**Hand-over after customer visit: VTOL fixed-wing survey drone**

The customer maps quarries, power lines and farmland from rough fields with no runway. They need a battery-powered fixed-wing drone that takes off and lands vertically and cruises on its wing. We expect to build 150 a year.

**Targets**
- Payload up to 6 kg. Their scanners measure 384 × 180 × 216 mm high and hang from M4 screws on a 148 × 110 mm pattern. The 1 kg mapping camera uses the front pair.
- The payload needs 24 V at 80 W, a trigger and a time pulse.
- Take-off mass 24.8 kg with the camera, to stay in the 25 kg class.
- Four hours in the air with the camera, cruising at 20 m/s.
- Batteries on a 44.4 V bus, to suit their chargers.
- Flight loads of 3.8 g with the full payload, and landings at three times the full weight.
- −20 to 50 °C, in full sun and light rain.

**Size**
- Rigged, it stands in a shelter bay 4.6 m wide, 2.2 m deep and 0.8 m high.
- For the van, it comes apart into pieces that each fit 2.0 × 0.8 × 0.8 m, propellers on.
- Two people rig it in the field with one hex key at most.

**Maker**
A small airframe firm with general machining, sheet metal, woodworking, welding, plastics forming and moulding, printing, painting and electronics assembly. Contractors cast, forge and extrude. Tubes, drives, batteries and avionics are bought. The firm doesn't laminate composites.

# The design

## What the brief loads
I estimate 27.3 kg without payload, so 33.3 kg, or 327 N, with 6 kg aboard.

- **Hover:** 327 / 4 = 82 N per rotor, if there are four.
- **Flight at 3.8 g:** 327 × 3.8 / 2 = 620 N per half wing. The payload pulls 6 × 9.81 × 3.8 = 224 N.
- **Landing at 3 g:** 980 N, mostly on the legs.
- **Tail:** at 33 m/s, about where the wing can just make 3.8 g, a 0.10 m² panel can give 70 N.

## Getting up, then staying up

| Choice | Taken | Alternative | Why it loses |
|---|---|---|---|
| Lift and cruise | Four fixed lift rotors and a pusher | Tilting front rotors | Saves about 0.6 kg of pusher drive, but adds two tilt drives that must work before every landing |
| | | Tail-sitter | A 1.75 m fuselage on end doesn't fit a 0.8 m bay |
| Wing joints | At 175 and 580 mm from the middle | Root joint only | Half wing and boom make a piece 1.9 × 1.67 m |
| Tail | V-tail on the fuselage | Tail across both booms | Two more structural joints, and the booms carry tail loads too |
| Skins | Formed polycarbonate (PC), 1 mm on the wing | 0.5 mm aluminium | 3.5 kg against 3.1 kg over 2.6 m², and the tips and root fairings need drawing tools |

Carbon sandwich would be lighter, but we don't laminate. That choice costs us the mass target.

The span is 4,150 mm and the area 1.3 m². At 20 m/s this asks a lift coefficient of 0.87 with the camera and 1.03 with 6 kg, so the loaded aircraft should cruise faster.

The rotors sit 1,032 mm apart along each boom. In plan, their 635 mm discs clear the wing by about 11 mm in front and 17 mm behind. They hang under the booms, so their wake leaves freely.

## Drives against demand

| Axis | Needs | Has |
|---|---|---|
| Lift rotor, 82 N | 843 W ideal / 0.7 / 476 rad/s = 2.5 N·m | 2.75 N·m rated |
| Lift rotor, 141 N | 1,900 W / 0.7 / 628 rad/s = 4.3 N·m | 4.4 N·m peak |
| Pusher, cruise | at most 550 W / 471 rad/s = 1.2 N·m | 1.4 N·m rated |
| Aileron, at 33 m/s | 667 Pa × 0.056 × 0.624 m × 28 mm = 0.65 N·m | 1 N·m rated |

All five motors drive directly on two ball bearings. Each rotor is canted 5° inward. That adds 82 × sin 5° × 0.516 m = 3.7 N·m of yaw per rotor, in the same sense as its torque reaction.

Each control surface has a servo with a 23 mm arm, a pushrod and a 23 mm horn: a parallelogram, so the surface follows the arm one to one. Steel pins in brass bushes carry its ends, and a nylon hinge its middle.

## Spars, booms and the sun
The inner wing slides on a 33.9 × 29 mm carbon joiner. At the root, 540 N × 790 mm / 1,776 mm³ = 240 MPa. The weakest section is the 22 × 19 mm outer spar just beyond its joiner: 320 N × 560 mm / 464 mm³ = 386 MPa, without relief from the wing's own weight. I want tubes with mostly lengthwise fibres, and a proof load.

The boom tube, also 22 × 19 mm, sees 141 N × 467 mm / 464 mm³ = 142 MPa at its front hanger.

A dark outer skin grows 1,200 mm × 65 × 10⁻⁶ × 40 K = 3 mm more than its spar. So only the rib at the joint is bonded to the spar, and the others slide on it. Foam webs tie the two skins together and space the ribs.

## A tail that lifts off
A milled yoke joins both tail spars. Three M4 screws hold it on pillars 70 mm apart across and 85 mm along. One panel pushing up and the other down gives about 2 × 70 N × 0.36 m = 50 N·m, or 720 N per front pillar. Threadlocker takes hours to cure, so a pair of wedge-locking washers holds each of these screws instead. A latch steadies the fairing. The tail's lead has slack, so a hand reaches its plug under the lifted tail.

## Payload and landing
The payload plate hangs on four metal sleeves, each through a pair of silicone rings, so the silicone is only pressed. The bay clears a scanner by 3 mm a side and about 5 mm lengthwise. That holds only if its front screws lie about 80 mm behind its front end; with the screws at mid-length it would foul the bay's front frame. The customer must tell us where they lie; at mid-length, a longer plate needs a second set of holes 192 − 55 − 80 = 57 mm further aft. Its middle then lies 113 mm behind the camera's. This moves the balance 6 × 113 / 33.3 = 20 mm aft and puts nine tenths of its weight on the rear sleeves. The heads of the rear plate screws stand 2.2 mm below the plate, so a flat-topped scanner needs four 3 mm spacers on its own screws, which the model doesn't have yet. With the cover off, it then hangs 29 mm above the ground before the rings sink. That is too little for rough fields, so the legs and fin must grow by 50 mm; at 0.75 m the drone still fits the bay, but sideways landings bend the legs 308 / 258 = 1.19 times as hard.

The legs are 44 × 6.35 mm 7075 bar. Each carries about 137 N standing. In a 3 g landing, 411 N × 170 mm / 262 mm³ = 267 MPa at the outer screw hole, against a yield near 500 MPa. A post inside the fin takes the skid's load past the skins.

## Pieces at 150 a year

| Family | Material | Process | What it asks |
|---|---|---|---|
| Shells, skins, hatches, boom halves | PC | Vacuum forming, routing | Halves that leave the tool |
| Frames, ribs, decks, doublers | Plywood, 3 to 12 mm | Laser | Flat, with tabs and slots |
| Rear webs | PC | Routing | Flat |
| Core webs | Rigid foam | Steel-rule die | One thickness |
| Nose cone, tips, fairings, lenses | Resin | Printing | Hollow but for the lenses, with drains in the tips |
| Tail saddle, plugs, seats, feet | PA12 | Powder printing | Few limits |
| Yoke, hangers, motor mounts | 6061-T6 | Milling | Two or three set-ups |
| Firewall, horns, payload plate | 6061-T6 | Laser | Flat |
| Spinner, pillars, dowel bushes | 6061-T6 | Turning | Round |
| Hinge bushes | Brass C360 | Turning | One chucking |
| Hard points | 6061-T6 | Sawn flat bar | Stock sections |
| Legs | 7075-T6 | Laser, rolling | Bend radius 8 thicknesses |
| Power board | FR4 | Four layers, 3 oz copper | Varnish |

Bought: carbon tubes, motors, controllers, propellers, servos, latches, packs, avionics, fuses and connectors.

## Power and leads
Six 7.5 Ah packs and two 2.5 Ah packs give 50 Ah × 44.4 V = 2,220 Wh. The short pair sits behind the spar, to keep the balance forward. There is no main fuse: each pack protects itself. A chafed 12 AWG lead could burn before they trip, and a pack's thinner lead is fed by the other seven packs too, so on the power board each controller's pair has an 80 A fuse and each pack's pair a 50 A one. Full thrust takes 270 A for seconds: 270 / 4 = 68 A per lift controller and 270 × 7.5 / 50 = 41 A per large pack, so neither fuse blows. They must also break the packs' short-circuit current, which the packs' maker must tell us before we order them.

The customer must choose between the 25 kg class and the hours. Without the two rearmost large and both short packs it weighs about 28.3 − 3.7 = 24.6 kg, but flies (1,870 − 888) / 550 = 1.8 h. The balance then moves aft, with no free well further forward to correct it, so weight, stability, pack current and the packs' fuses must be checked first, above all with a scanner. Four hours need at least 330 Wh more, for which there is no well yet.

12 AWG pairs run through the inner wings to four controllers under the booms, and one pair to the pusher's under the belly. Their fins lie in the airflow. Plugs at the wing joints mate as the panels slide home. The payload is to get a 24 V, 4 A rail, whose converter isn't drawn yet, and a data lead.

## Assembly and service
1. Build up the floor, webs and frames, then close the shells round them.
2. Thread each wing's ribs on its spar, lay the leads and bond the skins.
3. Pin the motor mounts and hangers to the boom tubes, and close the booms.
4. Rig the wings and tail, then fit propellers, packs and payload.

Controllers come off from outside on two screws. The power board comes out through the payload bay; a longer payload plate must come off first. Servo covers are taped on and need fresh tape after service.

## Check against the brief

| Target | Verdict |
|---|---|
| 150 a year | No process needs a larger run, but the firm's hours must be worked out, above all for printing 14 × 150 = 2,100 resin pieces |
| Vertical flight with 6 kg | To be tested; 4 × 141 N is 1.7 times the weight. The torque sums assume a rotor efficiency of 0.7 and leave only 2% at full thrust and 8% in hover, so a shortfall means larger motors |
| Scanner space and screws | **Missed** until the customer tells us where its screws lie: it fits only on spacers, with its front screws about 80 mm from its front end, and then the balance and the rear rings need a check |
| 24 V at 80 W, trigger, time pulse | Not shown until the converter is on the board; planned are 24 V × 4 A = 96 W, and both signals on the data lead |
| 24.8 kg | **Missed:** about 28.3 kg, outside the 25 kg class |
| Four hours | **Missed:** 1,870 Wh after hover and reserve / 550 W = 3.4 h |
| 20 m/s | To be tested, above all with 6 kg |
| 44.4 V | Met: eight 44.4 V packs in parallel |
| 3.8 g | To be tested; the outer spar is the weak spot |
| 3 g landing | To be tested, sideways too, once that bending is worked out; in a level one the leg itself holds, at 267 of about 500 MPa. **Missed** on rough fields with a scanner: legs and rings may use up most of its 29 mm above the ground |
| −20 to 50 °C, sun, rain | To be tested, above all the packs in the cold and the dark wings' glue and tubes in the sun. A scanner leaves the bay open to rain under the power board, so it needs a closing frame, which isn't drawn yet |
| Shelter bay | Met: 4.15 × 1.93 × 0.70 m, propellers parked along the booms |
| Van pieces | Met: the fuselage is the longest, 1.75 m, and the highest, 0.67 m, or 0.72 m on longer legs; no piece is wider than 0.75 m |
| One hex key | Met: four wing latches and a tail latch by hand, and one 3 mm key for the three tail screws, which lock dry. Two people lift at most 33.3 / 2 = 17 kg each |

## Open points
The model that follows doesn't have these yet:
- Taller stance: no release without it. All heights count from the feet, so the airframe, its hinges and its leads must rise by 50 mm too, and the longer legs need a sum for sideways landings.
- Scanner holes, spacers and closing frame: hold up scanner flights only.
- Number of packs: holds up release until the customer chooses.
- Converters on the power board: no release until they are chosen and laid out, with their heat at 50 °C.

At full thrust the boom shells' rims bear lightly on the wing beside the ribs. That stays open: before release, the 1.2 mm gap must grow until they clear at 141 N a rotor.

design.py (build123d, millimetres) builds the pieces and their assembly, and ends with product, the parts list, where each made piece names the folder of its shop programs. Part 1 of 4:

FILE: design.py
"""Lift-plus-cruise survey drone: four lift rotors under two wing booms, a pusher behind a V-tail.
+x runs along the left wing, +y aft from the tip of the nose probe, z up from the feet."""
import math
from bisect import bisect
from functools import cache

from build123d import *


CUT = Mode.SUBTRACT
BOND = 0.15  # glue line between a skin and what it lies on
SEAM = 0.08  # half of the glue line between the rims of two formed shells
RIB, FRAME, DOUBLER, JOINER_DOUBLER = 3, 4, 6, 12  # plywood
RESIN, TIP_WALL = 1.6, 1.2  # walls of the printed mouldings

# Fuselage: y, half width, bottom, top, widest line, fullness above and below it
HULL = [(13, 0, 335, 335, 335, 2.1, 2.1), (70, 95, 280, 407, 350, 2.5, 2.3), (120, 120, 248, 434, 366, 2.9, 2.5),
        (196, 137, 218, 463, 380, 3.3, 2.7), (350, 145, 200, 494, 380, 3.5, 2.7), (540, 144, 193, 504, 380, 4.1, 2.7),
        (750, 139, 190, 502, 380, 4.1, 2.7), (930, 133, 198, 491, 380, 3.5, 2.7), (1080, 124, 228, 483, 380, 3.3, 2.7),
        (1300, 98, 306, 482, 380, 2.8, 2.4), (1480, 66, 346, 473, 402, 2.4, 2.2), (1600, 46, 371, 461, 414, 2.1, 2.1),
        (1700, 33, 385, 451, 418, 2, 2)]
NOSE_SEAM, TAIL_SEAM, TAIL_END, WAIST = 196, 1300, 1686, 380
HULL_WALL, CONE_WALL, DRAFT = 1.4, 1.1, 0.04
HATCH_HALF, HATCH_GAP, ROUTED = 110, 1.1, 3.3  # ROUTED: the corner that the trimming cutter leaves
HATCHES = {"front": (212, 526), "rear": (620, 1082)}
SEAL_FOOT, SEAL_LIP, SEAL_DROP, SEAL_BEAD = 3.9, 4.5, 3, (3, 2.2)  # a sponge profile under each hatch's gap; its bead before it is squeezed
LONGERON, CONE_DOWELS = 6, [(78, 380), (-78, 380)]  # plywood behind the waist seam; the pins that centre and clock the tail cone
BAY_HALF, BAY = 93, (498, 930)  # takes the 384 x 180 x 216 scanners
FIN = [(18, 1550, 1697, 0.8), (400, 1318, 1620, 0.72)]  # z, leading edge, trailing edge, thickness factor

# Aerofoils, one side each: slope of the straight rear part, where that begins, roundness of the nose, fullness
WING_FOIL = {1: (0.243, 0.75, 0.22, -0.41), -1: (0.033, 0.25, 0.13, -0.02)}
TAIL_FOIL = {1: (0.105, 0.6, 0.17, -0.2), -1: (0.105, 0.6, 0.17, -0.2)}
EDGE = 1.2  # half of the blunt trailing edge
WING_WALL, TAIL_WALL = 1, 0.9

# Wing, in its own axes (origin on the chord plane at the spar): x, leading edge, trailing edge, thickness factor, rise
WING = Pos(0, 575, 440) * Rot(X=-3)
ROOT_JOINT, BOOM_X, PANEL_JOINT, TIP_JOINT, HALF_SPAN, JOINT_GAP = 175, 542, 580, 1780, 2075, 0.25
STUB = [(100, -225, 410, 0.66, 0), (125, -186, 366, 0.76, 0), (150, -158, 342, 0.835, 0), (ROOT_JOINT, -147, 333, 0.87, 0), (190, -145, 329, 0.88, 0)]
INNER = [(ROOT_JOINT, -147, 333, 0.87, 0), (504, -111, 258, 1, 0), (PANEL_JOINT, -111, 258, 1, 0)]
OUTER = [(PANEL_JOINT, -111, 258, 1, 0), (TIP_JOINT, 71, 296, 1, 0)]
TIP = [OUTER[1], (1850, 99, 299, 1, 5), (1940, 155, 308, 1, 21), (2017, 219, 321, 1, 45), (2059, 277, 331, 1, 61), (HALF_SPAN, 313, 335, 1, 68)]

# Left tail panel, in its own axes (x along the hinge line): rows as for the wing
DIHEDRAL, TAIL_SWEEP, TAIL_SPAN = 14, 9, 490
TAIL = Pos(66, 1585, 494) * Rot(Y=-DIHEDRAL) * Rot(Z=TAIL_SWEEP)
PANEL = [(0, -180, 38, 1, 0), (TAIL_SPAN, -93, 38, 1, 0)]
TAIL_TIP = [PANEL[1], (540, -82, 38, 1, 2), (580, -62, 41, 1, 12), (635, -20, 45, 1, 31), (672, 15, 47, 1, 45)]
SADDLE = [(1313, 0, 480, 480, 480, 2.2, 2), (1335, 44, 455, 492, 474, 2.2, 2), (1370, 64, 430, 503, 462, 2.3, 2), (1420, 68, 415, 512, 452, 2.6, 2),
          (1500, 60, 415, 514, 455, 2.8, 2), (1580, 47, 425, 504, 458, 2.4, 2), (1620, 33, 440, 488, 460, 2.1, 2), (1645, 0, 458, 458, 458, 2, 2)]

# Left boom, in its own axes (origin on its tube; y as in the aircraft): rows as for the fuselage
BOOM = Pos(BOOM_X, 0, 408.3) * Rot(X=-1.1)
BOOM_ROWS = [(y, w, low, high, (low + high) / 2, n, n) for y, w, low, high, n in (
    (45, 5, -28, -19, 2.1), (85, 32, -41, -3, 2.3), (137, 52, -44, 12, 2.5), (185, 41, -36, 20, 2.5), (225, 25, -26, 23, 2.5), (350, 27, -20, 39, 2.4),
    (435, 31.5, -17.5, 51, 2.4), (464, 37, -17, 58, 2.4), (580, 35, -18, 66, 2.6), (714, 34, -18, 68, 2.6), (835, 32, -19, 62, 2.3), (950, 29, -24, 50, 2.3), (1085, 25, -30, 25, 2.5),
    (1125, 42, -39, 20, 2.5), (1169, 52, -44, 12, 2.5), (1225, 34, -39, -4, 2.3), (1273, 5, -31, -22, 2.1))]
BOOM_WALL, ROTORS, CANT = 1.1, (137, 1169), 5
# The boom runs on over each pod as a spine between flat shoulders: distance from the rotor toward the wing, half width of the spine, level of the shoulders
SHOULDERS = [(-104, 3, -14), (-52, 10, -9), (-27, 16, 0), (0, 22, 0.5), (32, 36, 1), (63, 42, 8), (95, 42, 34)]
LIFT_PROP, PUSHER_PROP = 635, 508

# Wing structure
SPAR_Z, SPAR, SPAR_BORE, JOINER, JOINER_REACH, OUTER_JOINER_END = 14, 38, 34, 33.9, 375, 772
OUTER_SPAR, OUTER_SPAR_ENDS = 22, (Vector(581.5, 32, 15), Vector(1766, 143, 10))
TAIL_SPAR, TAIL_SPAR_ENDS = 10, (Vector(-78, -138.5, 0), Vector(477, -63, 0))
ROOT_DOWEL, PANEL_DOWEL = (225, 10), (150, 11)
REAR_TUBE, DOUBLER_Y, BOOM_DOUBLER_Y, JOINER_GAP = 12, (-26, 72), (-26, 212), 0.5  # the outer joiners are bonded to this gap, and shut the centre one in
FIN_POST, FIN_POST_ENDS = 8, (Vector(0, 1592, 8), Vector(0, 1483, 426))  # takes the landing load past the fin's skins
POWER_PLUG, SIGNAL_PLUG = (115, 14, 44, 20), (-60, 12, 22, 12)  # y, z, width, height
RIB_X = {"middle": 340, "boom": 505.75, "joiner": 765, "third": 955, "compass": 1460, "tip": 1761}
TAIL_RIB_X = {"root": 1.6, "middle": 250, "tip": 474}
# Dark skins grow 3 mm a panel in the sun and carbon doesn't, so only a panel's first rib is bonded to its spar; the others slide on it.
CORE, SLIDE = 5, 1
CORE_WEBS = {"front": ((767, 32), (1758, 125)), "middle": ((585, 80), (1147, 116)), "back": ((585, 130), (1147, 166)), "outer": ((1208, 150), (1758, 185))}
TAIL_CORE_WEB = (56, -62), (471, -34)
NOSE_STRIP, NOSE_STRIP_WALL = 9, 0.6  # laps the seam of the leading edge from inside
SPIGOT = 12
WING_TIP_NOSE = (0.6, 0, -0.6)  # the hollow is flat-nosed, so that the wall stays whole under the leading edge
INNER_GLUE, OUTER_GLUE = (0.1, 0), (0, 0.12)  # more glue over and under the ribs, where the free side of a formed skin is least true
LATCH_Y, LATCH_HALF, LATCH_WIDE, LATCH_THICK, LATCH_SCREW = 49, 42, 22, 6, 35
SEAT = (40, 19.05, 7.938)  # hard points are lengths of inch flat bar
SEAT_SCREW = LATCH_SCREW - JOINT_GAP - RIB - SEAT[0] / 2
LIGHT_X, LIGHT_HALF, LIGHT_DEEP, WING_PROBE_X = 1668, 40, 26, 1255
PROBE, PROBE_LENGTH, PROBE_SEAT, NOSE_PROBE_Z, BARB, BARB_OFF = 8, 120, 25, 475, 7, 1.7

# Control surfaces: nose radius, chord behind the hinge, length between the bearings, droop, skin's edge ahead of the hinge
AILERON_X, HINGE_SWEEP = 1150, math.degrees(math.atan2(OUTER[1][2] - OUTER[0][2], TIP_JOINT - PANEL_JOINT))
HINGE = Pos(AILERON_X, 220, 5.9) * Rot(Z=HINGE_SWEEP)
AILERON, RUDDERVATOR = (8.7, 56, 630, 6, 5), (5.1, 38, TAIL_SPAN, 0, 3)
FLAP_WALL, FLANGE, END_PLAY, HORN, PLUG_LENGTH, PIN, COVE_GAP = 0.75, 1, 1, 2.28, 14, 3, 3  # the end play takes up 45 K between a surface and its panel
HORN_PIN, HORN_PIN_Y, KNUCKLE, EYE = 2, 12, (22, 6), (3, 3.2)  # the middle hinge: its knuckle's length and slot, its eye's width and radius
FLAP_START = FLANGE + END_PLAY + HORN
SERVO_Y, ARM, BALL_WIDE, SERVO_RIB_X, SERVO_LUGS = -76, 23, 6, 24, (-31.5, 13.5)  # arm, rod and horn make a parallelogram
EYE_REACH, SERVO_LEAD_X, SENSOR_Y = 18, 1215, 78
SERVO_WINDOW = (4, 50), (-116, -54)

# Booms and drives
BOOM_TUBE, HANGERS, HANGER_SCREW, HANGER_THICK, BOOM_FEED = 22, (610, 760), 19, 12, 105
MOTOR_DROP, MOTOR_TALL, MOTOR_D, MOTOR_SCREW, PROP_HUB, PROP_CIRCLE = 13, 45, 87, 21, 8, 23
MOUNT_HALF, MOUNT_THICK, MOUNT_WINDOW, MOUNT_STEP, MOUNT_BOSS, MOUNT_BORE = 27, 5, 30, 32, 66, 32
CROSS_PIN, MOUNT_PIN_Y, TUBE_SEAT, LEAD_IN = (3, 28), 50, BOOM_TUBE + 0.2, 0.5  # pins through the tube set the motors' cant
FORMERS, CONTROLLER_Z, BELLY_CONTROLLER_Y, BELLY_SUNK = (341, 429, 855, 949), -12.5, 1190, 7  # the controllers' fins lie in the airflow, under the booms and the belly
CONTROLLER, CONTROLLER_LUGS, CONTROLLER_SCREWS, CONTROLLER_LEADS = (34, 60, 13), (76, 3), [(-13, -34), (13, 34)], 14
PUSHER_Z, FIREWALL_Y, FIREWALL, PUSHER_LONG, PUSHER_HUB, PUSHER_CIRCLE, SPINNER = 418, 1626, 3.04, 65, 14, 30, (40, 42)
DRIVE_CIRCLE, TOMMY = 22, (4, 28)  # the pins that drive the pusher propeller; the spinner's hole for a tommy bar, and its height

# Inside the fuselage
FLOOR_Z, DECK_Z, SHELF_Z, WEB_X, LAP_Z, TAIL_DECK_Z = 270, 397.5, 365, 99.5, 380, 432
FRAME_Y = {"nose": 210, "front spar": 523, "rear spar": 623, "rear": 1078, "bay front": BAY[0], "bay rear": BAY[1], "joint": TAIL_SEAM - 2, "cone": TAIL_SEAM + 2, "tail": 1472}
FLOOR_TOP, FLOOR_UNDER = FLOOR_Z + FRAME / 2, FLOOR_Z - FRAME / 2
WEB_TABS = (250, 390, 560, 700, 860, 980)
PACK, PACK_TALL, PACK_X, PACK_YS, PACK_SOCKET = 88, (178, 104), 49, (261, 353, 445, 678), -26  # short packs behind the spar keep the balance forward
PACK_SHELF_TOP = FLOOR_TOP + PACK_TALL[0] - PACK_TALL[1]
BOARD, BOARD_Y, BOARD_THICK, BOARD_POST, BEARER = (160, 146), 850, 2, 10, 20  # hangs face down over the payload bay, where its plugs are in reach
BOARD_HOLES = [(x, y) for x in (-75, 0, 75) for y in (-68, 68)]
BOARD_INPUTS, BOARD_OUTPUTS, BOARD_ROWS = (14, 30, 62, 46), (66, 50, 22), (-61, -40, 52)  # XT60 plugs in two rows, and the row of headers
FUSE, FUSES = (8, 12, 5), [(11.5 * (k - 6), -22) for k in range(13)]  # soldered on beside the plugs: eight for the packs, five for the controllers
BOARD_HEADERS = {name: (13 * (k - 5), BOARD_ROWS[2]) for k, name in enumerate(
    ("receiver", "left wing", "arming", "packs", "autopilot", "autopilot data", "tail", "payload", "payload data", "right wing", "radio"))}
DAMPERS, DAMPER, PAYLOAD_Y, PAYLOAD_PLATE, CAMERA_LUGS, LUG_THICK = [(80, 535), (80, 752)], 15, 620, 4.76, 74, 4.5
DAMPER_D, DAMPER_COLLAR, SLEEVE, WASHER = 18, 12, 7.938, (18, 1.52)
DAMPER_RELIEF, DAMPER_SEAT = 10, 4  # a ring's bore at the floor, and the length over which it sits on the sleeve
PAYLOAD_SCREWS = [(s * CAMERA_LUGS, y) for y in (PAYLOAD_Y, PAYLOAD_Y + 110) for s in (1, -1)]  # the camera takes the front pair, a scanner all four
NOSE_SCREWS = [(56, 440), (-56, 440)]
TUB, TUB_Y, TUB_DEEP, TUB_WALL = (156, 140), 835, 44, 1.2
BUTTON_X, BAY_BUTTON_X, BUTTON_SEAT, BUTTON_GAP = 75, 45, (20, 15.875, 7.938), 0.5  # the flat seat lies this far under the curved cover
STUB_AERIAL_Y, WHIP_Y, SWITCH_Y = 552, 1233, 400
TAIL_LATCH_Y, TAIL_LATCH_Z, TAIL_POST, TAIL_PLUG_Y = 1469, 508, 9.525, 1408

# The yoke joins the two tail spars and is screwed down on three pillars, which take the tail's roll and pitch as push and pull
YOKE, YOKE_FEET, YOKE_PILOT = Pos(0, 1432, 473), [(35, 27), (-35, 27), (0, 112)], 1.5
WEDGE = (7.6, 4.4, 1.8)  # the pair of wedge-locking washers under each of its screws: across, bore, thickness
YOKE_LEVELS, YOKE_STEP_X, YOKE_BEAM = (9, 18, 23.5), 24, 15.6  # tops of the frame, of the beam's middle and of its ends; the beam's width along y
YOKE_OUTLINE = [(0, -7.6, 8), (50, 8, 2), (0, 129, 6.5), (-50, 8, 2)]
YOKE_WINDOW = [(0, 8, 6), (27, 16.4, 4), (27, 45.4, 10), (0, 110.7, 4), (-27, 45.4, 10), (-27, 16.4, 4)]

# Legs: flat bar, level under the floor, rolled at 8 thicknesses to a slant, then rolled to upright
LEG_Y, LEG_THICK, LEG_WIDE, LEG_PLATE, LEG_SLANT, LEG_BEND, LEG_ROLL = 465, 6.35, (44, 24), 6.35, 42, 51, 202
LEG_START, LEG_TANG, LEG_RUN, LEG_END_Z, LEG_SCREWS = 18, 50, 75, 5, (28, 58)
# The fairing's mouth leaves 10 over the leg, which springs up 8 there in a landing
LEG_FAIRING = [(-16, 68, -32, 54, 0, 2.6, 2.6), (0, 56, -24, 42, 0, 2.6, 2.6), (15, 42, -16, 28, 1, 2.9, 2.8), (35, 32, -11, 19.5, 3, 3.5, 3.4), (60, 28, -8.5, 17, 4, 4, 4)]


# ---------------------------------------------------------------- lofting

def faired(rows, u, scale=float):
    """The row at u, on curves that pass through the given rows and never overshoot them."""
    us, u = [scale(r[0]) for r in rows], scale(u)
    k = min(max(bisect(us, u) - 1, 0), len(rows) - 2)
    rate = lambda i: [(b - a) / (us[i + 1] - us[i]) for a, b in zip(rows[i][1:], rows[i + 1][1:])]
    slope = lambda i: rate(0) if i == 0 else rate(i - 1) if i == len(rows) - 1 else [2 * p * q / (p + q) if p * q > 0 else 0 for p, q in zip(rate(i - 1), rate(i))]
    h = us[k + 1] - us[k]
    t = (u - us[k]) / h
    return [(1 + 2 * t) * (1 - t) ** 2 * a + t * (1 - t) ** 2 * h * p + t * t * (3 - 2 * t) * b + t * t * (t - 1) * h * q
            for a, b, p, q in zip(rows[k][1:], rows[k + 1][1:], slope(k), slope(k + 1))]


def straight(rows, u):
    """The row at u, on straight lines between the given rows."""
    k = min(max(bisect([r[0] for r in rows], u) - 1, 0), len(rows) - 2)
    return [a + (b - a) * (u - rows[k][0]) / (rows[k + 1][0] - rows[k][0]) for a, b in zip(rows[k][1:], rows[k + 1][1:])]


def tapered(rows, x):
    """The row at x of a wing whose surface runs straight from row to row."""
    lead, trail, deep, rise = straight([(at, a, b, thick * (b - a), rise) for at, a, b, thick, rise in rows], x)
    return lead, trail, deep / (trail - lead), rise


def spread(a, b, count):
    return [a + (b - a) * k / (count - 1) for k in range(count)]


def curve(points, closed=False):
    return Edge.make_spline([Vector(p) for p in points], periodic=closed, parameters=list(range(len(points) + closed)))


@cache
def hull_row(y):
    return faired(HULL, y, lambda v: math.sqrt(v - HULL[0][0]))


@cache
def boom_row(y):
    return faired(BOOM_ROWS, y)


@cache
def saddle_row(y):
    return faired(SADDLE, y, lambda v: math.acos(1 - 2 * (v - SADDLE[0][0]) / (SADDLE[-1][0] - SADDLE[0][0])))


@cache
def shoulder_row(y):
    return faired(SHOULDERS, min(y - ROTORS[0], ROTORS[1] - y, SHOULDERS[-1][0]))


def sunk(x, y, z):
    """How far a pod's shoulder lies under the boom's oval; it falls outward as a draft."""
    if ROTORS[0] + SHOULDERS[-1][0] < y < ROTORS[1] - SHOULDERS[-1][0]:
        return 0
    spine, level = shoulder_row(y)
    t, over = min(max((abs(x) / spine - 0.25) / 0.9, 0), 1), max(z - level + 2 * DRAFT * abs(x) + 6, 0)
    return t * t * (3 - 2 * t) * (over * over / 24 if over < 12 else over - 6)


def oval(row, y, angle, inset=0.0):
    """A point of a body's section at y, the angle counted from +x upward, inset square to the surface."""
    def at(y, angle):
        half, low, high, mid, above, below = row(y)
        c, s = math.cos(math.radians(angle)), math.sin(math.radians(angle))
        tall, n = (high - mid, above) if s > 0 else (mid - low, below)
        r = (abs(c) ** n + abs(s) ** n) ** (-1 / n)
        x, z = (half - (DRAFT * tall * r * abs(s) if row is hull_row else 0)) * r * c, mid + tall * r * s
        return x, z - (sunk(x, y, z) if row is boom_row else 0)
    x, z = at(y, angle)
    if inset:
        (x0, z0), (x1, z1), (xa, za) = at(y, angle - 0.1), at(y, angle + 0.1), at(y + 0.01, angle)
        nx, nz = (v / math.hypot(x1 - x0, z1 - z0) for v in (z1 - z0, x0 - x1))
        inset *= math.hypot(1, ((xa - x) * nx + (za - z) * nz) / 0.01)
        x, z = x - nx * inset, z - nz * inset
    return Vector(x, y, z)


def oval_body(row, ys, inset=0.0, count=40):
    """A solid through a body's sections at ys; inset is a size, or gives one for each y."""
    deep = inset if callable(inset) else lambda y: inset
    return Solid.make_loft([Wire([curve([oval(row, y, 360 * k / count - 63, deep(y)) for k in range(count)], True)]) for y in ys])


def oval_outline(row, ys, inset, start=-63, end=297, count=48):
    """The outline (x, z) of a flat frame that clears a body at both of its faces."""
    mid = row(ys[0])[3]
    near = [min((oval(row, y, a, inset) for y in ys), key=lambda p: math.hypot(p.X, p.Z - mid)) for a in spread(start, end, count + 1)]
    return [(p.X, p.Z) for p in near]


def solve(f, a, b):
    for _ in range(32):
        a, b = ((a + b) / 2, b) if (f((a + b) / 2) > 0) == (f(a) > 0) else (a, (a + b) / 2)
    return a


def hull_width(y, z, inset=0.0):
    return oval(hull_row, y, solve(lambda a: oval(hull_row, y, a, inset).Z - z, -90, 90), inset).X


def hull_height(x, y, inset=0.0, side=1):
    return oval(hull_row, y, solve(lambda a: oval(hull_row, y, a, inset).X - abs(x), 0, 91 * side), inset).Z


def foil_side(shape, row, side, inset=0.0, upto=None, count=22):
    """One side of an aerofoil as (y, z), from its nose to its trailing edge or to y = upto."""
    lead, trail, thick, rise = (*row, 0)[:4]
    slope, knee, nose, full = shape[side]

    def at(t):
        fade = max(1 - t * t / knee, 0) ** 3
        high = slope * (1 - t * t) + fade * (nose * t - slope + full * t * t / knee)
        return lead + (trail - lead) * t * t, (trail - lead) * thick * high + EDGE * (1 - fade)
    points = [(lead + inset, rise)]
    for t in spread(0, math.sqrt(((trail - inset if upto is None else upto) - lead) / (trail - lead)), count)[1:]:
        (y, z), (y0, z0), (y1, z1) = at(t), at(t - 1e-4), at(t + 1e-4)
        run = math.hypot(y1 - y0, z1 - z0)
        points.append((y + inset * (z1 - z0) / run, rise + side * (z - inset * (y1 - y0) / run)))
    return points


def foil(shape, row, inset=0.0, upto=None, more=(0, 0)):
    """A whole aerofoil, from the rear of its upper side round the nose; more: further inset of the upper and lower side behind the nose."""
    upper, lower = ([p if p[0] < row[0] + (row[1] - row[0]) / 12 else q for p, q in zip(foil_side(shape, row, side, inset, upto), foil_side(shape, row, side, inset + extra, upto))]
                    for side, extra in zip((1, -1), more))
    return upper[::-1] + lower[1:]


def foil_height(shape, row, y, side, inset=0.0):
    return foil_side(shape, row, side, inset, y, 2)[-1][1]


def foil_wire(x, points):
    points = [(x, *p) for p in points]
    return Wire([curve(points), Edge.make_line(points[-1], points[0])])


def foil_body(shape, rows, xs, inset=0.0, short=0, smooth=False):
    """A solid wing between the stations xs; short: how far ahead of the trailing edge it ends."""
    cuts = [(x, (faired if smooth else straight)(rows, x)) for x in xs]
    return Solid.make_loft([foil_wire(x, foil(shape, row, inset, row[1] - short if short else None)) for x, row in cuts], ruled=not smooth)


def foil_hollow(shape, rows, xs, wall, short, smooth=False, nose=(0,)):
    """The room inside a thick-walled wing, blunt at its nose; nose: the levels that lie furthest forward, as shares of its half height."""
    wires = []
    for x in xs:
        row = (faired if smooth else straight)(rows, x)
        upper, lower = (foil_side(shape, row, side, wall, row[1] - short)[6:] for side in (1, -1))
        front, middle = min(upper[0][0], lower[0][0]) - 2, (upper[0][1] + lower[0][1]) / 2
        wires.append(foil_wire(x, [*upper[::-1], *((front, middle + share * (upper[0][1] - middle)) for share in nose), *lower]))
    return Solid.make_loft(wires, ruled=not smooth)


def foil_skin(shape, rows, xs, side, wall, smooth=False):
    """The upper or lower skin between the stations xs; its rim lies at the chord plane."""
    wires = []
    for x in xs:
        row = (faired if smooth else straight)(rows, x)
        out, inside = ([(x, y, z or side * SEAM) for y, z in foil_side(shape, row, side, inset)] for inset in (0, wall))
        corners = [out[-1], (x, out[-1][1], side * SEAM), (x, inside[-1][1], side * SEAM), inside[-1]]
        wires.append(Wire([curve(out), *(Edge.make_line(a, b) for a, b in zip(corners, corners[1:])), curve(inside[::-1]), Edge.make_line(inside[0], out[0])]))
    return Solid.make_loft(wires, ruled=not smooth)


def box(x, y, z):
    """A block between two values on each axis."""
    (x0, x1), (y0, y1), (z0, z1) = sorted(x), sorted(y), sorted(z)
    return Solid.make_box(x1 - x0, y1 - y0, z1 - z0, Plane((x0, y0, z0)))


def rod(a, b, d):
    return Solid.make_cylinder(d / 2, (Vector(b) - Vector(a)).length, Plane(a, z_dir=Vector(b) - Vector(a)))


def cornered(corners):
    """A closed outline in the XY plane through (x, y) or (x, y, corner radius)."""
    points, edges, ends = [Vector(*c[:2]) for c in corners], [], []
    for k, corner in enumerate(corners):
        p = points[k]
        back, on = (points[k - 1] - p).normalized(), (points[(k + 1) % len(points)] - p).normalized()
        radius, half = (*corner, 0)[2], math.radians(back.get_angle(on)) / 2
        ends.append((p + back * radius / math.tan(half), p + on * radius / math.tan(half)))
        if radius:
            edges.append(Edge.make_three_point_arc(ends[k][0], p + (back + on).normalized() * radius * (1 / math.sin(half) - 1), ends[k][1]))
    return Wire(edges + [Edge.make_line(ends[k - 1][1], ends[k][0]) for k in range(len(ends)) if (ends[k - 1][1] - ends[k][0]).length > 1e-6])


def oblong(x, y, radius=0):
    (x0, x1), (y0, y1) = sorted(x), sorted(y)
    return [(x0, y0, radius), (x1, y0, radius), (x1, y1, radius), (x0, y1, radius)]


def prism(corners, low, high, plane=Plane.XY):
    return Solid.extrude(plane.offset(low).location * Face(cornered(corners)), plane.z_dir * (high - low))


def seen_from(place, point):
    """A point in the axes of a place."""
    return Plane(place).to_local_coords(Vector(point))


def point_of(place, *point):
    return (place * Pos(*point)).position


def mirrored(piece):
    with BuildPart() as part:
        add(piece)
        mirror(about=Plane.YZ, mode=Mode.REPLACE)
    return part.part


def plate(outline, thick, *windows, holes=()):
    """A flat piece about the XY plane, with windows and round holes (x, y, diameter)."""
    with BuildPart() as part:
        with BuildSketch():
            add(Face(outline if isinstance(outline, Wire) else cornered(outline)))
            for corners in windows:
                add(Face(corners if isinstance(corners, Wire) else cornered(corners)), mode=CUT)
            for x, y, d in holes:
                with Locations((x, y)):
                    Circle(d / 2, mode=CUT)
        extrude(amount=thick / 2, both=True)
    return part.part


def tube_hole(place, ends, d, thick):
    """The hole (x, y, diameter) in a plate for a tube that runs through it at a slant."""
    a, b = (seen_from(place, end) for end in ends)
    run = (b - a).normalized()
    return *tuple(a - run * (a.Z / run.Z))[:2], round((d + thick * math.sqrt(1 - run.Z ** 2)) / run.Z + 0.1, 1)


def curved(points):
    """An outline: a curve through the points, closed by a straight line unless it closes itself."""
    if math.dist(points[0], points[-1]) < 1e-6:
        return Wire([curve(points[:-1], True)])
    return Wire([curve(points), Edge.make_line(points[-1], points[0])])


def turned(*profile):
    """A round piece about z, from its half section (radius, z)."""
    with BuildPart() as part:
        with BuildSketch(Plane.XZ):
            add(Face(cornered(profile)))
        revolve(axis=Axis.Z)
    return part.part


def trimmed(shell, cuts=(), holes=(), plane=Plane.XY):
    """A formed shell, less the outlines that are routed from it and its drilled holes (mouth, direction, diameter, depth)."""
    with BuildPart() as part:
        add(shell)
        for corners, low, high in cuts:
            add(prism(corners, low, high, plane), mode=CUT)
        for at, along, d, deep in holes:
            add(rod(at - along * 4, at + along * deep, d), mode=CUT)
    return part.part


def twin(place, even="x"):
    """The place on the right side for a piece that is symmetric along its own axis `even`."""
    p = Plane(place)
    origin, x_dir, z_dir = (Vector(-v.X, v.Y, v.Z) for v in (p.origin, p.x_dir, p.z_dir))
    return Plane(origin, x_dir * (-1 if even == "x" else 1), z_dir * (-1 if even == "z" else 1)).location


def both(piece, *places, even="x"):
    """Copies for each place on the left, each followed by its twin on the right."""
    return [at * piece for place in places for at in (place, twin(place, even))]


# ---------------------------------------------------------------- the outer shapes

@cache
def hull(inset=0.0):
    return oval_body(hull_row, spread(NOSE_SEAM - 24, TAIL_SEAM + 24, 49), inset)


def nose_stations(start, end, count):
    return [HULL[0][0] + u * u for u in spread(math.sqrt(start), math.sqrt(end - HULL[0][0]), count)]


@cache
def cone(inset=0.0):
    return oval_body(hull_row, spread(TAIL_SEAM - 10, TAIL_END + 10, 19), inset)


@cache
def fin(inset=0.0):
    return foil_body(TAIL_FOIL, FIN, (FIN[0][0] - 10, FIN[1][0]), inset).rotate(Axis.Y, -90)


@cache
def boom(inset=0.0):
    start, end = BOOM_ROWS[0][0] + inset, BOOM_ROWS[-1][0] - inset
    return oval_body(boom_row, [start + (end - start) * (t - 0.1 * math.sin(2 * math.pi * t)) for t in spread(0, 1, 76)], inset, 48)


@cache
def blister(inset=0.0):
    start, end = SADDLE[0][0], SADDLE[-1][0]
    return oval_body(saddle_row, [start + (end - start) * (1 - math.cos(a)) / 2 for a in spread(0.05 + inset / 6, math.pi - 0.05 - inset / 6, 24)], inset, 28)


# ---------------------------------------------------------------- fuselage

UP, AFT, LEFT = Vector(0, 0, 1), Vector(0, 1, 0), Vector(1, 0, 0)
INSIDE = HULL_WALL + BOND
ROOT_SILL = 432


def hull_shell(x, y, z):
    return (hull() & box(x, y, z)) - hull(HULL_WALL)


def flipped(corners):
    return [(-c[0], *c[1:]) for c in corners]


def button_place(x, y, side=1):
    """On the skin at a hatch button, z pointing out of it."""
    at = lambda x, y: Vector(x, y, hull_height(x, y, 0, side))
    along, across = at(x, y + 1) - at(x, y - 1), at(x + 1, y) - at(x - 1, y)
    return Plane(at(x, y), x_dir=along, z_dir=across.cross(along) * side).location


def button_places(cover):
    """The left and right button of a hatch or of the bay cover."""
    off = (FRAME + BUTTON_SEAT[0]) / 2 + 0.1
    place = button_place(BAY_BUTTON_X, BAY[0] + off, -1) if cover == "bay" else button_place(BUTTON_X, FRAME_Y["rear"] - off + 0.1 if cover == "rear" else FRAME_Y["front spar"] - off - 0.1)
    return [place, twin(place, "y")]


def button_holes(cover):
    return [(at.position, -Plane(at).z_dir, 4.5, 5) for at in button_places(cover)]


def hatch_outline(cover, inset=0.0, radius=ROUTED):
    y0, y1 = HATCHES[cover]
    return oblong((inset - HATCH_HALF, HATCH_HALF - inset), (y0 + inset, y1 - inset), radius)


def top_shell_cuts():
    """Hatch openings, and under each wing root a notch for the joiner sleeve and one for the leads."""
    notches = [[(x, y0, 5), (160, y0), (160, y1), (x, y1, 5)] for x, y0, y1 in ((124, 552, 599), (131, 668, 714))]
    return [(hatch_outline(name), WAIST + 20, 600) for name in HATCHES] + [(c, ROOT_SILL, 600) for n in notches for c in (n, flipped(n))]


def top_shell_holes():
    """For the two aerials, and under each wing root for the rear tube."""
    _, y, z = point_of(WING, 0, *ROOT_DOWEL)
    sides = [(Vector(s * hull_width(y, z), y, z), LEFT * -s, REAR_TUBE + 1, 8) for s in (-1, 1)]
    return [(Vector(0, y, hull_height(0, y)), -UP, 6.5, 5) for y in (STUB_AERIAL_Y, WHIP_Y)] + sides


def make_top_shell():
    return trimmed(hull_shell((-200, 200), (NOSE_SEAM, TAIL_SEAM - SEAM), (WAIST + SEAM, 600)), top_shell_cuts(), top_shell_holes())


def hatch_seal(cover):
    """Its foot is stuck under the shell and its bead presses on the hatch; between them lies a gutter, which spills at its low sides."""
    wide, thick = SEAL_BEAD
    within = lambda inset, radius: prism(hatch_outline(cover, inset, radius), WAIST + 20, 600)
    with BuildPart() as part:
        add(hull(HULL_WALL) & within(-SEAL_FOOT, ROUTED + SEAL_FOOT))
        add(hull(SEAL_DROP - thick) & within(SEAL_LIP - wide, ROUTED + wide))
        add(within(SEAL_LIP, ROUTED), mode=CUT)
        add(hull(SEAL_DROP), mode=CUT)
    return part.part


def make_longeron():
    edge = [(longeron_x(y), y) for y in spread(FRAME_Y["nose"] + 2.1, FRAME_Y["joint"] - 2.1, 30)]
    inner = [(x - LONGERON, y) for x, y in edge]
    return plate(Wire([curve(edge), curve(inner), *(Edge.make_line(edge[k], inner[k]) for k in (0, -1))]), LONGERON)


def longeron_x(y):
    return min(hull_width(y, WAIST + s * LONGERON / 2, HULL_WALL + SEAM) for s in (-1, 1))


def belly_cuts():
    leg = oblong((104, 130), (LEG_Y - 26, LEG_Y + 26), 5)
    controller = oblong((-19.5, 19.5), (BELLY_CONTROLLER_Y - 40, BELLY_CONTROLLER_Y + 40), 5)
    return [(oblong((-BAY_HALF, BAY_HALF), BAY, ROUTED), 100, FLOOR_Z), (leg, 100, 300), (flipped(leg), 100, 300), (controller, 100, 300)]


def belly_holes():
    """Windows of the vision unit and the rear rangefinder, and the arming switch's hole"""
    windows = [(Vector(0, y, hull_height(0, y, 0, -1) - 3), UP, d, 16) for y, d in ((UNITS["Vision unit"][1][0][1], 45), (UNITS["Rangefinder"][1][1][1], 25))]
    switch = Plane(button_place(0, SWITCH_Y, -1))
    return [*windows, (switch.origin, -switch.z_dir, 6.5, 5)]


def make_belly_shell():
    return trimmed(hull_shell((-200, 200), (NOSE_SEAM, TAIL_SEAM - SEAM), (100, WAIST - SEAM)), belly_cuts(), belly_holes())


def cover(half, y, z, holes):
    return trimmed(hull_shell((HATCH_GAP - half, half - HATCH_GAP), (y[0] + HATCH_GAP, y[1] - HATCH_GAP), z), holes=holes)


def make_front_hatch():
    return cover(HATCH_HALF, HATCHES["front"], (WAIST, 600), button_holes("front"))


def make_rear_hatch():
    return cover(HATCH_HALF, HATCHES["rear"], (WAIST, 600), button_holes("rear"))


def bay_cover_holes():
    return [*button_holes("bay"), (Vector(0, PAYLOAD_Y, hull_height(0, PAYLOAD_Y, 0, -1)), UP, 50, 6)]


def make_bay_cover():
    return cover(BAY_HALF, BAY, (100, WAIST), bay_cover_holes())


TONGUE, HOOK = (24, 34, 1.9), (24, 22, 10, 2.8)  # the hook: width, glued length, length and thickness of its lip
CROWN_GAP = {"front": 0.12, "rear": 0.02, "bay": 0.28}  # under the crown of each cover


def crown_place(cover, y0, y1, side=1):
    a, b = (Vector(0, y, hull_height(0, y, HULL_WALL + CROWN_GAP[cover], side)) for y in (y0, y1))
    return Plane((a + b) / 2, LEFT, LEFT.cross(b - a)).location


def tongue_place():
    """At the rear edge of the bay cover."""
    return crown_place("bay", BAY[1] + 5, BAY[1] + 5 - TONGUE[1], -1) * Pos(Z=-TONGUE[2] / 2)


def hook_place(cover):
    """At the front edge of a hatch."""
    start = HATCHES[cover][0] + SEAL_LIP + 2
    return crown_place(cover, start, start + HOOK[1])


def make_hatch_hook():
    wide, long, lip, thick = HOOK
    y, z = -long / 2, HULL_WALL - SEAL_DROP - 0.1
    with BuildPart() as part:
        with BuildSketch(Plane.YZ):
            add(Face(cornered([(y, 0), (-y, 0), (-y, -2.5), (y + 8, z - thick), (y - lip, z - thick), (y - lip, z - 0.8), (y - lip + 1.5, z), (y, z)])))
        extrude(amount=wide / 2, both=True)
    return part.part


def make_bay_tongue():
    return plate(oblong((-TONGUE[0] / 2, TONGUE[0] / 2), (-TONGUE[1] / 2, TONGUE[1] / 2), 4), TONGUE[2])


BUTTON, BUTTON_RELIEF = (16, 4, 9), 1.5  # head across and high, shank


def make_hatch_button():
    d, high, shank = BUTTON
    return turned((0, -shank), (1.5, -shank), (2, 0.5 - shank), (2, -BUTTON_RELIEF), (1.5, -BUTTON_RELIEF), (1.5, 0), (d / 2, 0), (d / 2, high - 0.8), (d / 2 - 0.8, high), (0, high))


def tapped_block(size, *xs):
    """An aluminium hard point under z = 0, tapped M4 through."""
    with BuildPart() as part:
        Box(*size, align=(Align.CENTER, Align.CENTER, Align.MAX))
        with Locations(*[(x, 0) for x in xs]):
            Hole(2)
    return part.part


def make_button_seat():
    return tapped_block(BUTTON_SEAT, 0)


def make_nose_cone():
    end, z = FRAME_Y["nose"] - FRAME / 2, NOSE_PROBE_Z
    wall = lambda y: RESIN + 1.8 * min(max((y - NOSE_SEAM + 36) / 24, 0), 1)
    socket = PROBE_LENGTH - PROBE_SEAT

    def parallel(inset, start, stop):
        section = Face(Wire([curve([oval(hull_row, NOSE_SEAM, a, inset) + AFT * (start - NOSE_SEAM) for a in range(-63, 297, 9)], True)]))
        return Solid.extrude(section, AFT * (stop - start))
    with BuildPart() as part:
        add(oval_body(hull_row, nose_stations(0.2, NOSE_SEAM - 0.1, 26)))
        add(parallel(HULL_WALL + 0.3, NOSE_SEAM - 2, end))  # the spigot, which draws out forward
        add(foil_body(TAIL_FOIL, [(415, 112, 176, 1.5), (z, 110, 158, 1.6)], (415, z)).rotate(Axis.Y, -90))  # the probe's pylon
        add(Pos(0, socket, z) * Rot(X=-90) * turned((0, 0), (5.5, 0), (9, 16, 30), (9, 52, 30), (2, 71), (0, 71)))
        add(oval_body(hull_row, nose_stations(2.6, NOSE_SEAM - 3, 30), wall), mode=CUT)
        add(parallel(wall(end), NOSE_SEAM - 5, end + 2), mode=CUT)
        for x, high in NOSE_SCREWS:  # a lug for each threaded seat
            wide, tall, deep = (size + 0.2 for size in BUTTON_SEAT)
            add(box((x - 13, x + 13), (end - 11, end), (high - 11, 500)) & parallel(2.4, NOSE_SEAM, end + 2))
            add(box((x - wide / 2, x + wide / 2), (end - deep + 0.1, end + 1), (high - tall / 2, high + tall / 2)), mode=CUT)
        add(rod((0, socket - 1, z), (0, PROBE_LENGTH, z), PROBE + 0.2), mode=CUT)
        add(box((-2.2, 2.2), (PROBE_LENGTH - 1, 148), (z - 3.8, z + 3.8)) + box((-2.2, 2.2), (126, 148), (400, z)), mode=CUT)  # the two hoses' way
        add(rod((0, UNITS["Rangefinder"][1][0][1], 220), (0, UNITS["Rangefinder"][1][0][1], 275), 25), mode=CUT)
        for x in (-42, 42):  # cooling inlets
            add(rod((x, 110, 250), (x, 190, 250), 14), mode=CUT)
    return part.part


def frame_outline(name, low=None, high=None, wall=HULL_WALL):
    """A frame's outline: the whole section, or what lies above `low` or below `high`."""
    ys, inset = (FRAME_Y[name] - FRAME / 2, FRAME_Y[name] + FRAME / 2), wall + BOND
    if low is None and high is None:
        return curved(oval_outline(hull_row, ys, inset))
    level = low or high
    a = solve(lambda a: oval_outline(hull_row, ys, inset, a, a, 1)[0][1] - level, -90, 90)
    return curved(oval_outline(hull_row, ys, inset, a, 180 - a, 36) if low else oval_outline(hull_row, ys, inset, -180 - a, a, 24))


def tongue_notch(name):
    return oblong((-15, 15), (hull_height(0, FRAME_Y[name]) - 11, 600))


def seal_notch(name):
    """Lowers a frame under the seal of a hatch."""
    half = HATCH_HALF + SEAL_FOOT + 0.1
    edge = [(x, min(hull_height(x, FRAME_Y[name] + s * FRAME / 2, SEAL_DROP + BOND) for s in (-1, 1))) for x in spread(-half, half, 23)]
    corners = [edge[-1], (half, 600), (-half, 600), edge[0]]
    return Wire([curve(edge), *(Edge.make_line(a, b) for a, b in zip(corners, corners[1:]))])


def longeron_notches(name):
    x = min(longeron_x(FRAME_Y[name] + s * FRAME / 2) for s in (-1, 1)) - LONGERON - 0.1
    return [oblong((s * x, s * 200), (WAIST - LONGERON / 2 - 0.1, WAIST + LONGERON / 2 + 0.1)) for s in (-1, 1)]


def make_nose_frame():
    return plate(frame_outline("nose"), FRAME, oblong((-82, 82), (296, 380), 14), oblong((-40, 40), (408, 440), 12), oblong((-48, 48), (238, 260), 8),
                 oblong((-20.1, 20.1), (FLOOR_Z - 2.1, FLOOR_Z + 2.1)), oblong((-20.1, 20.1), (NOSE_SHELF_Z - 1.6, NOSE_SHELF_Z + 1.6)), tongue_notch("nose"), seal_notch("nose"),
                 holes=[(x, z, 4.5) for x, z in NOSE_SCREWS])


def spar_frame(name, *more):
    """Laps over the side webs. The autopilot lifts out through its upper window."""
    laps = [oblong((x - 1.6, x + 1.6), (200, LAP_Z)) for x in (-WEB_X, WEB_X)]
    ways = [oblong((s * 109, s * 128), (320, 400), 8) for s in (-1, 1)]
    return plate(frame_outline(name, low=FLOOR_TOP), FRAME, oblong((-84, 84), (DECK_Z + 2, 470), 12), seal_notch(name), *longeron_notches(name), *laps, *ways, *more)


def make_front_spar_frame():
    return spar_frame("front spar", oblong((-84, 84), (288, 350), 12))


def make_rear_spar_frame():
    """Open to the floor for the leads."""
    return spar_frame("rear spar", tongue_notch("rear spar"), oblong((-WEB_X, WEB_X), (200, 350)))


def make_rear_frame():
    return plate(frame_outline("rear"), FRAME, oblong((-80, 80), (290, 430), 24), seal_notch("rear"), *longeron_notches("rear"), oblong((-20.1, 20.1), (FLOOR_Z - 2.1, FLOOR_Z + 2.1)))


def make_front_bay_frame():
    return plate(frame_outline("bay front", high=FLOOR_UNDER), FRAME, oblong((-76, 76), (240, 280), 6))


def make_rear_bay_frame():
    return plate(frame_outline("bay rear", high=FLOOR_UNDER), FRAME, oblong((-60, 60), (232, 256), 8), oblong((-15, 15), (100, hull_height(0, BAY[1], 0, -1) + 8)))


def make_joint_frame():
    return plate(frame_outline("joint"), FRAME, oblong((-62, 62), (348, 420), 26), oblong((-40, 40), (442, 464), 10), holes=[(*at, 4.1) for at in CONE_DOWELS])


def make_cone_frame():
    return plate(frame_outline("cone", wall=CONE_WALL), FRAME, oblong((-62, 62), (348, 420), 26), oblong((-40, 40), (442, 464), 10),
                 oblong((-20.1, 20.1), (TAIL_DECK_Z - 2.1, TAIL_DECK_Z + 2.1)), holes=[(*at, 4.1) for at in CONE_DOWELS])


def make_tail_frame():
    """Under the tail deck, beside the two front pillars."""
    return plate(frame_outline("tail", high=TAIL_DECK_Z - FRAME / 2, wall=CONE_WALL), FRAME, oblong((-40, 40), (372, 410), 14))


def deck_outline(y0, y1, z, inset, tabs=(True, True)):
    """A level plate from side to side, with a tab into the frame at either end."""
    edge = [(min(hull_width(y, z + dz, inset) for dz in (-FRAME / 2, FRAME / 2)), y) for y in spread(y0, y1, 30)]
    end = lambda y, way, tab: [(way * 20, y), (way * 20, y + way * FRAME), (-way * 20, y + way * FRAME), (-way * 20, y)] if tab else []
    runs = [edge[-1], *end(y1, 1, tabs[1]), flipped(edge)[-1]], [flipped(edge)[0], *end(y0, -1, tabs[0]), edge[0]]
    return Wire([curve(edge), curve(flipped(edge)), *(Edge.make_line(a, b) for run in runs for a, b in zip(run, run[1:]))])


def unit_holes(*names):
    """Screw holes and lens windows (x, y, diameter) for the units (name, which copy) on a plate."""
    holes = []
    for name, k in names:
        (wide, _, _), places, lens = UNITS[name]
        x, y, _ = places[k]
        holes += [(x + s * (wide / 2 - 4), y, 3.4) for s in (-1, 1)] + ([(x, y, lens + 2)] if lens else [])
    return holes


def socket_windows(*ys):
    return [oblong((s * PACK_X - 15.1, s * PACK_X + 15.1), (y + PACK_SOCKET - 7.1, y + PACK_SOCKET + 7.1)) for s in (-1, 1) for y in ys]


def make_floor():
    """Its windows open the autopilot's screws and the power board to the payload bay."""
    sockets = socket_windows(*PACK_YS[:3])
    slots = [oblong((s * WEB_X - 1.6, s * WEB_X + 1.6), (y - 15.1, y + 15.1)) for s in (-1, 1) for y in WEB_TABS]
    light = [oblong((s * 12, s * 84), (y - 8, y + 46), 8) for s in (-1, 1) for y in PACK_YS[:2]] + [oblong((s * 36, s * 80), (945, 1025), 10) for s in (-1, 1)]
    x, (y0, y1) = BOARD[0] / 2 + 4, (BOARD_Y + s * (BOARD[1] / 2 + 3) for s in (-1, 1))
    half = [(64, 635, 14), (64, y0, 6), (x, y0, 6), (x, y1, 6)]
    holes = [(s * x, LEG_Y, 11) for s in (-1, 1) for x in LEG_SCREWS] + [(s * x, y, DAMPER_COLLAR) for s in (-1, 1) for x, y in DAMPERS]
    return plate(deck_outline(FRAME_Y["nose"] + 2, FRAME_Y["rear"] - 2, FLOOR_Z, INSIDE), FRAME, *sockets, *slots, *light, half + flipped(half)[::-1],
                 oblong((-66, 66), (529, 543), 5), oblong((-64, 64), (555, 611), 12), holes=holes + unit_holes(("Vision unit", 0), ("Rangefinder", 1)))


def make_keel():
    """Ties the front deck's middle bar, which the packs' catches hook under, to the floor."""
    z = FLOOR_TOP, DECK_Z - RIB / 2
    return plate(oblong((FRAME_Y["nose"] + 2.1, FRAME_Y["front spar"] - 2.1), z), RIB, *(oblong(y, (z[0] + 8, z[1] - 12), 14) for y in ((221, 301), (313, 393), (405, 512))))


def make_side_web():
    y0, y1 = FRAME_Y["nose"] + 2, FRAME_Y["rear"] - 2
    top = [(y, hull_height(WEB_X + RIB / 2, y, SEAL_DROP + BOND)) for y in spread(y0, y1, 36)]
    foot = [top[0], (y0, FLOOR_TOP), *(p for y in WEB_TABS for p in ((y - 15, FLOOR_TOP), (y - 15, FLOOR_UNDER), (y + 15, FLOOR_UNDER), (y + 15, FLOOR_TOP))), (y1 - 50, FLOOR_TOP), (y1, FLOOR_TOP + 12), top[-1]]
    laps = [oblong((FRAME_Y[f] - 2.1, FRAME_Y[f] + 2.1), (LAP_Z, 600)) for f in ("front spar", "rear spar")]
    low = [oblong(y, (292, 382), 14) for y in ((230, 355), (375, 505), (794, 906), (935, 1058))]
    low += [oblong((538, 608), (292, 352), 12), oblong((545, 601), (378, 420), 12), oblong((642, 770), (288, 330), 12), oblong((642, 770), (356, 386), 12)]
    high = [oblong(y, (412, z), 12) for y, z in (((330, 505), 455), ((642, 778), 465), ((822, 960), 450))]
    tubes = [(*tuple(point_of(WING, 0, *at))[1:], d + 0.2) for at, d in (((0, SPAR_Z), SPAR), (ROOT_DOWEL, REAR_TUBE))]
    return plate(Wire([curve(top), *(Edge.make_line(a, b) for a, b in zip(foot, foot[1:]))]), RIB, *laps, *low, *high, holes=tubes)


def shelf(y, *windows, holes=(), thick=RIB):
    """A plate between the side webs."""
    return plate(oblong((0.1 + RIB / 2 - WEB_X, WEB_X - RIB / 2 - 0.1), y), thick, *windows, holes=holes)


def pack_wells(*ys):
    half = PACK / 2 + 0.3
    return [oblong((s * PACK_X - half, s * PACK_X + half), (y - half, y + half), 10) for s in (-1, 1) for y in ys]


def make_front_deck():
    return shelf((FRAME_Y["nose"] + 2.1, FRAME_Y["front spar"] - 2.1), *pack_wells(*PACK_YS[:3]))


def make_rear_deck():
    tub = oblong((-TUB[0] / 2 - 0.5, TUB[0] / 2 + 0.5), (TUB_Y - TUB[1] / 2 - 0.5, TUB_Y + TUB[1] / 2 + 0.5), 12)
    return shelf((FRAME_Y["rear spar"] + 2.1, 958), *pack_wells(PACK_YS[3]), tub)


def make_pack_shelf():
    y = PACK_YS[3]
    return shelf((FRAME_Y["rear spar"] + 2.1, y + 46), *socket_windows(y), *(oblong((s * 14, s * 82), (y - 4, y + 32), 8) for s in (-1, 1)), thick=FRAME)


def make_board_bearer():
    return shelf((-BEARER / 2, BEARER / 2), holes=[(x, 0, 3.4) for x, y in BOARD_HOLES if y > 0], thick=FRAME)


def make_autopilot_shelf():
    return shelf((FRAME_Y["front spar"] + 2.1, FRAME_Y["rear spar"] - 2.1), *(oblong((s * 62, s * 88), (540, 606), 8) for s in (-1, 1)), holes=unit_holes(("Autopilot", 0)))


def make_aerial_shelf():
    y = UNITS["Patch aerial"][1][0][1]
    return shelf((y - 30, y + 30), *(oblong((s * 40, s * 84), (y - 18, y + 18), 8) for s in (-1, 1)), holes=unit_holes(("Patch aerial", 0)))


def make_nose_shelf():
    y = FRAME_Y["nose"] - FRAME / 2
    return plate([(-26, 102, 6), (26, 102, 6), (56, y), (20, y), (20, y + FRAME), (-20, y + FRAME), (-20, y), (-56, y)], RIB,
                 holes=unit_holes(("Rangefinder", 0), ("Radar", 0), ("Airspeed sensor", 0)))


def tub_body(inset, over=0):
    rims = [(0.0, -TUB_DEEP + inset), (0.0, over)]
    half = lambda size, z: size / 2 - inset + 0.05 * z
    return Solid.make_loft([Pos(Z=z) * cornered(oblong((-half(TUB[0], z), half(TUB[0], z)), (-half(TUB[1], z), half(TUB[1], z)), 14 - inset)) for _, z in rims], ruled=True)


def tub_holes():
    screws = [(Vector(x, y - TUB_Y, TUB_WALL - TUB_DEEP), -UP, d, 4) for x, y, d in unit_holes(("Positioning board", 0), ("Radio", 0))]
    return screws + [(Vector(x, y, TUB_WALL - TUB_DEEP), -UP, 16, 4) for x in (-36, 36) for y in (-52, 52)]


def make_avionics_tub():
    with BuildPart() as part:
        add(tub_body(0))
        Box(TUB[0] + 20, TUB[1] + 20, TUB_WALL, align=(Align.CENTER, Align.CENTER, Align.MIN))
        add(tub_body(TUB_WALL, 3), mode=CUT)
        fillet(part.faces().sort_by(Axis.Z)[-1].inner_wires()[0].edges(), TUB_WALL)
    return trimmed(part.part, holes=tub_holes())


def make_payload_plate():
    (x, y0), (_, y1) = DAMPERS
    holes = [(s * x, y, 5) for s in (-1, 1) for y in (y0, y1)] + [(*at, 4) for at in PAYLOAD_SCREWS]
    r = DAMPER_D / 2
    return plate(oblong((-x - r, x + r), (y0 - r, y1 + r), r), PAYLOAD_PLATE, oblong((-68, 68), (y0 + 16, y1 - 4), 14), oblong((-68, 68), (y0 - 20, y0 + 4), 4), holes=holes)


def make_damper_sleeve():
    """Runs through both rings of a damper, so that the payload hangs on metal and only presses the silicone."""
    return pillar(SLEEVE, SLEEVE_TALL)


SLEEVE_TALL = 2 * DAMPER + FRAME


def make_wide_washer():
    return plate(Wire.make_circle(WASHER[0] / 2), WASHER[1], holes=[(0, 0, 4.5)])


def make_power_board():
    with BuildPart() as part:
        with BuildSketch():
            Rectangle(*BOARD)
            with Locations(*BOARD_HOLES):
                Circle(1.6, mode=CUT)
        extrude(amount=BOARD_THICK)
    return part.part

# ---------------------------------------------------------------- legs

def leg_points():
    """Along the middle of the left leg (x, z): start, ends of the bend, ends of the roll, foot; and the two centres."""
    s, c = math.sin(math.radians(LEG_SLANT)), math.cos(math.radians(LEG_SLANT))
    bend, roll = LEG_BEND + LEG_THICK / 2, LEG_ROLL + LEG_THICK / 2
    start = Vector(LEG_START, FLOOR_UNDER - LEG_PLATE - LEG_THICK / 2)
    first = start + Vector(LEG_TANG, -bend)
    slant = first + Vector(s, c) * bend + Vector(c, -s) * LEG_RUN
    second = slant - Vector(s, c) * roll
    return [start, first + Vector(0, bend), first + Vector(s, c) * bend, slant, second + Vector(roll, 0), Vector(second.X + roll, LEG_END_Z)], (first, second)


def leg_width(run):
    """The leg keeps its width to the start of the roll, and tapers over the roll."""
    return LEG_WIDE[0] + (LEG_WIDE[1] - LEG_WIDE[0]) * run


def make_leg():
    p, (first, second) = leg_points()
    on_roll = lambda run: second + Vector(1, 0).rotate(Axis.Z, (90 - LEG_SLANT) * (1 - run)) * (LEG_ROLL + LEG_THICK / 2)
    taper = [(leg_width(run) / 2, on_roll(run).Y) for run in spread(0, 1, 7)]
    with BuildPart() as part:
        with BuildSketch(Plane.XZ):
            with BuildLine():
                Line(p[0], p[1])
                TangentArc(p[1], p[2], tangent=(1, 0))
                Line(p[2], p[3])
                ThreePointArc(p[3], on_roll(0.5), p[4])
                Line(p[4], p[5])
            trace(line_width=LEG_THICK)
        extrude(amount=LEG_WIDE[0] / 2, both=True)
        for side in (taper, flipped(taper)):
            w, wide = side[-1][0], side[0][0] * 1.5
            corners = [side[-1], (w, 0), (wide, 0), (wide, side[0][1]), side[0]]
            outline = Wire([curve(side), *(Edge.make_line(a, b) for a, b in zip(corners, corners[1:]))])
            add(Solid.extrude(Plane.YZ.offset(100).location * Face(outline), LEFT * 200), mode=CUT)
        for x in LEG_SCREWS:
            add(rod((x, 0, 250), (x, 0, 270), 5), mode=CUT)
    return part.part


def make_leg_plate():
    return plate(oblong((-90, 90), (-24, 24), 6), LEG_PLATE, holes=[(s * x, 0, 5.5) for s in (-1, 1) for x in LEG_SCREWS])


@cache
def make_left_leg_fairing():
    slant = leg_points()[0][3]
    out = Vector(math.cos(math.radians(LEG_SLANT)), 0, -math.sin(math.radians(LEG_SLANT)))
    place = Plane(Vector(slant.X, LEG_Y, slant.Y) - out * (LEG_FAIRING[-1][0] + 4), -AFT, (-AFT).cross(out)).location
    row = lambda s: faired(LEG_FAIRING, s)
    with BuildPart() as part:
        add(place * oval_body(row, spread(LEG_FAIRING[0][0], LEG_FAIRING[-1][0], 12), 0, 32))
        add(place * oval_body(row, spread(LEG_FAIRING[0][0] - 1, LEG_FAIRING[-1][0] + 1, 12), RESIN, 32), mode=CUT)
        add(hull(-BOND), mode=CUT)
    return part.part


def make_right_leg_fairing():
    return mirrored(make_left_leg_fairing())


def make_foot():
    half = LEG_WIDE[1] / 2 + 0.2
    with BuildPart() as part:
        with BuildSketch(Plane.YZ):
            add(Face(cornered([(-27, 0, 3), (half + 3, 0, 4), (half + 3, 22, 2), (-half - 3, 22, 2), (-half - 4, 12, 4), (-27, 8, 3)])))
        extrude(amount=6, both=True)
        add(box((-LEG_THICK / 2 - 0.2, LEG_THICK / 2 + 0.2), (-half, half), (LEG_END_Z, 30)), mode=CUT)
    return part.part


# ---------------------------------------------------------------- tail cone and pusher

def cone_cuts():
    """In (y, z): the open end, and the opening under the tail saddle, through which a key reaches the pusher's screws"""
    saddle = [(1395, 464, 6), (1614, 449, 6), (1614, 500), (1395, 500)]
    return [(corners, -80, 80) for corners in (saddle, oblong((TAIL_END, TAIL_END + 50), (360, 480)))]


@cache
def cone_walls():
    return (cone() + fin()) - (cone(CONE_WALL) + fin(CONE_WALL))


def cone_half(side):
    return trimmed(cone_walls() & box((side * SEAM, side * 200), (TAIL_SEAM + SEAM, TAIL_END + 40), (FIN[0][0], 600)), cone_cuts(), plane=Plane.YZ)


def make_left_cone_half():
    return cone_half(1)


def make_right_cone_half():
    return cone_half(-1)


def make_skid():
    z, lead, trail, thick = FIN[0]
    sections = [(0, (lead + 34, lead + 100, 0.9)), (8, (lead + 14, trail - 14, 0.8)), (z - 0.1, (lead, trail, thick))]
    with BuildPart() as part:
        add(Solid.make_loft([foil_wire(x, foil(TAIL_FOIL, row)) for x, row in sections], ruled=True))
        add(foil_body(TAIL_FOIL, FIN, (z - 1, z + SPIGOT), CONE_WALL + BOND, 30) & box((0, 40), (lead + 6, trail), (-20, 20)))
        add(rod(*((end.Z, end.Y, 0) for end in FIN_POST_ENDS), FIN_POST + 0.2), mode=CUT)
    return part.part


def make_post_socket():
    y, top = FIN_POST_ENDS[1].Y, TAIL_DECK_Z - FRAME / 2
    with BuildPart() as part:
        with BuildSketch(Plane.XZ.offset(-y - 11)):
            add(Face(cornered([(-42, top), (-42, top - 2), (-8, top - 15, 3), (8, top - 15, 3), (42, top - 2), (42, top)])))
        extrude(amount=20)
        add(rod(*FIN_POST_ENDS, FIN_POST + 0.2), mode=CUT)
    return part.part


PILLARS = [tuple(point_of(YOKE, *at))[:2] for at in YOKE_FEET] + [(0, TAIL_LATCH_Y + LATCH_SCREW)]  # the last one carries the latch
PILLAR_Z = TAIL_DECK_Z + FRAME / 2 + WASHER[1]
POST_TALL, PILLAR_TALL = TAIL_LATCH_Z - PILLAR_Z, YOKE.position.Z + YOKE_PILOT - PILLAR_Z


def make_tail_deck():
    return plate(deck_outline(FRAME_Y["cone"] + 2, FIREWALL_Y, TAIL_DECK_Z, CONE_WALL + BOND, (True, False)), FRAME, *(oblong((s * 8, s * 62), (1320, 1388), 12) for s in (-1, 1)),
                 plug_window((0, TAIL_PLUG_Y, *SIGNAL_PLUG[2:])), oblong((-24, 24), (1562, FIREWALL_Y + 20), 10), holes=[(*at, 4.5) for at in PILLARS])


def pillar(d, tall):
    """Tapped M4 at both ends."""
    r, end = d / 2, [(0, 13), (1.65, 12), (1.65, 9), (2, 9), (2, 0)]
    end += [(r - 0.5, 0), (r, 0.5)]
    return turned(*end, *((x, tall - z) for x, z in end[::-1]))


def make_tail_post():
    return pillar(TAIL_POST, POST_TALL)
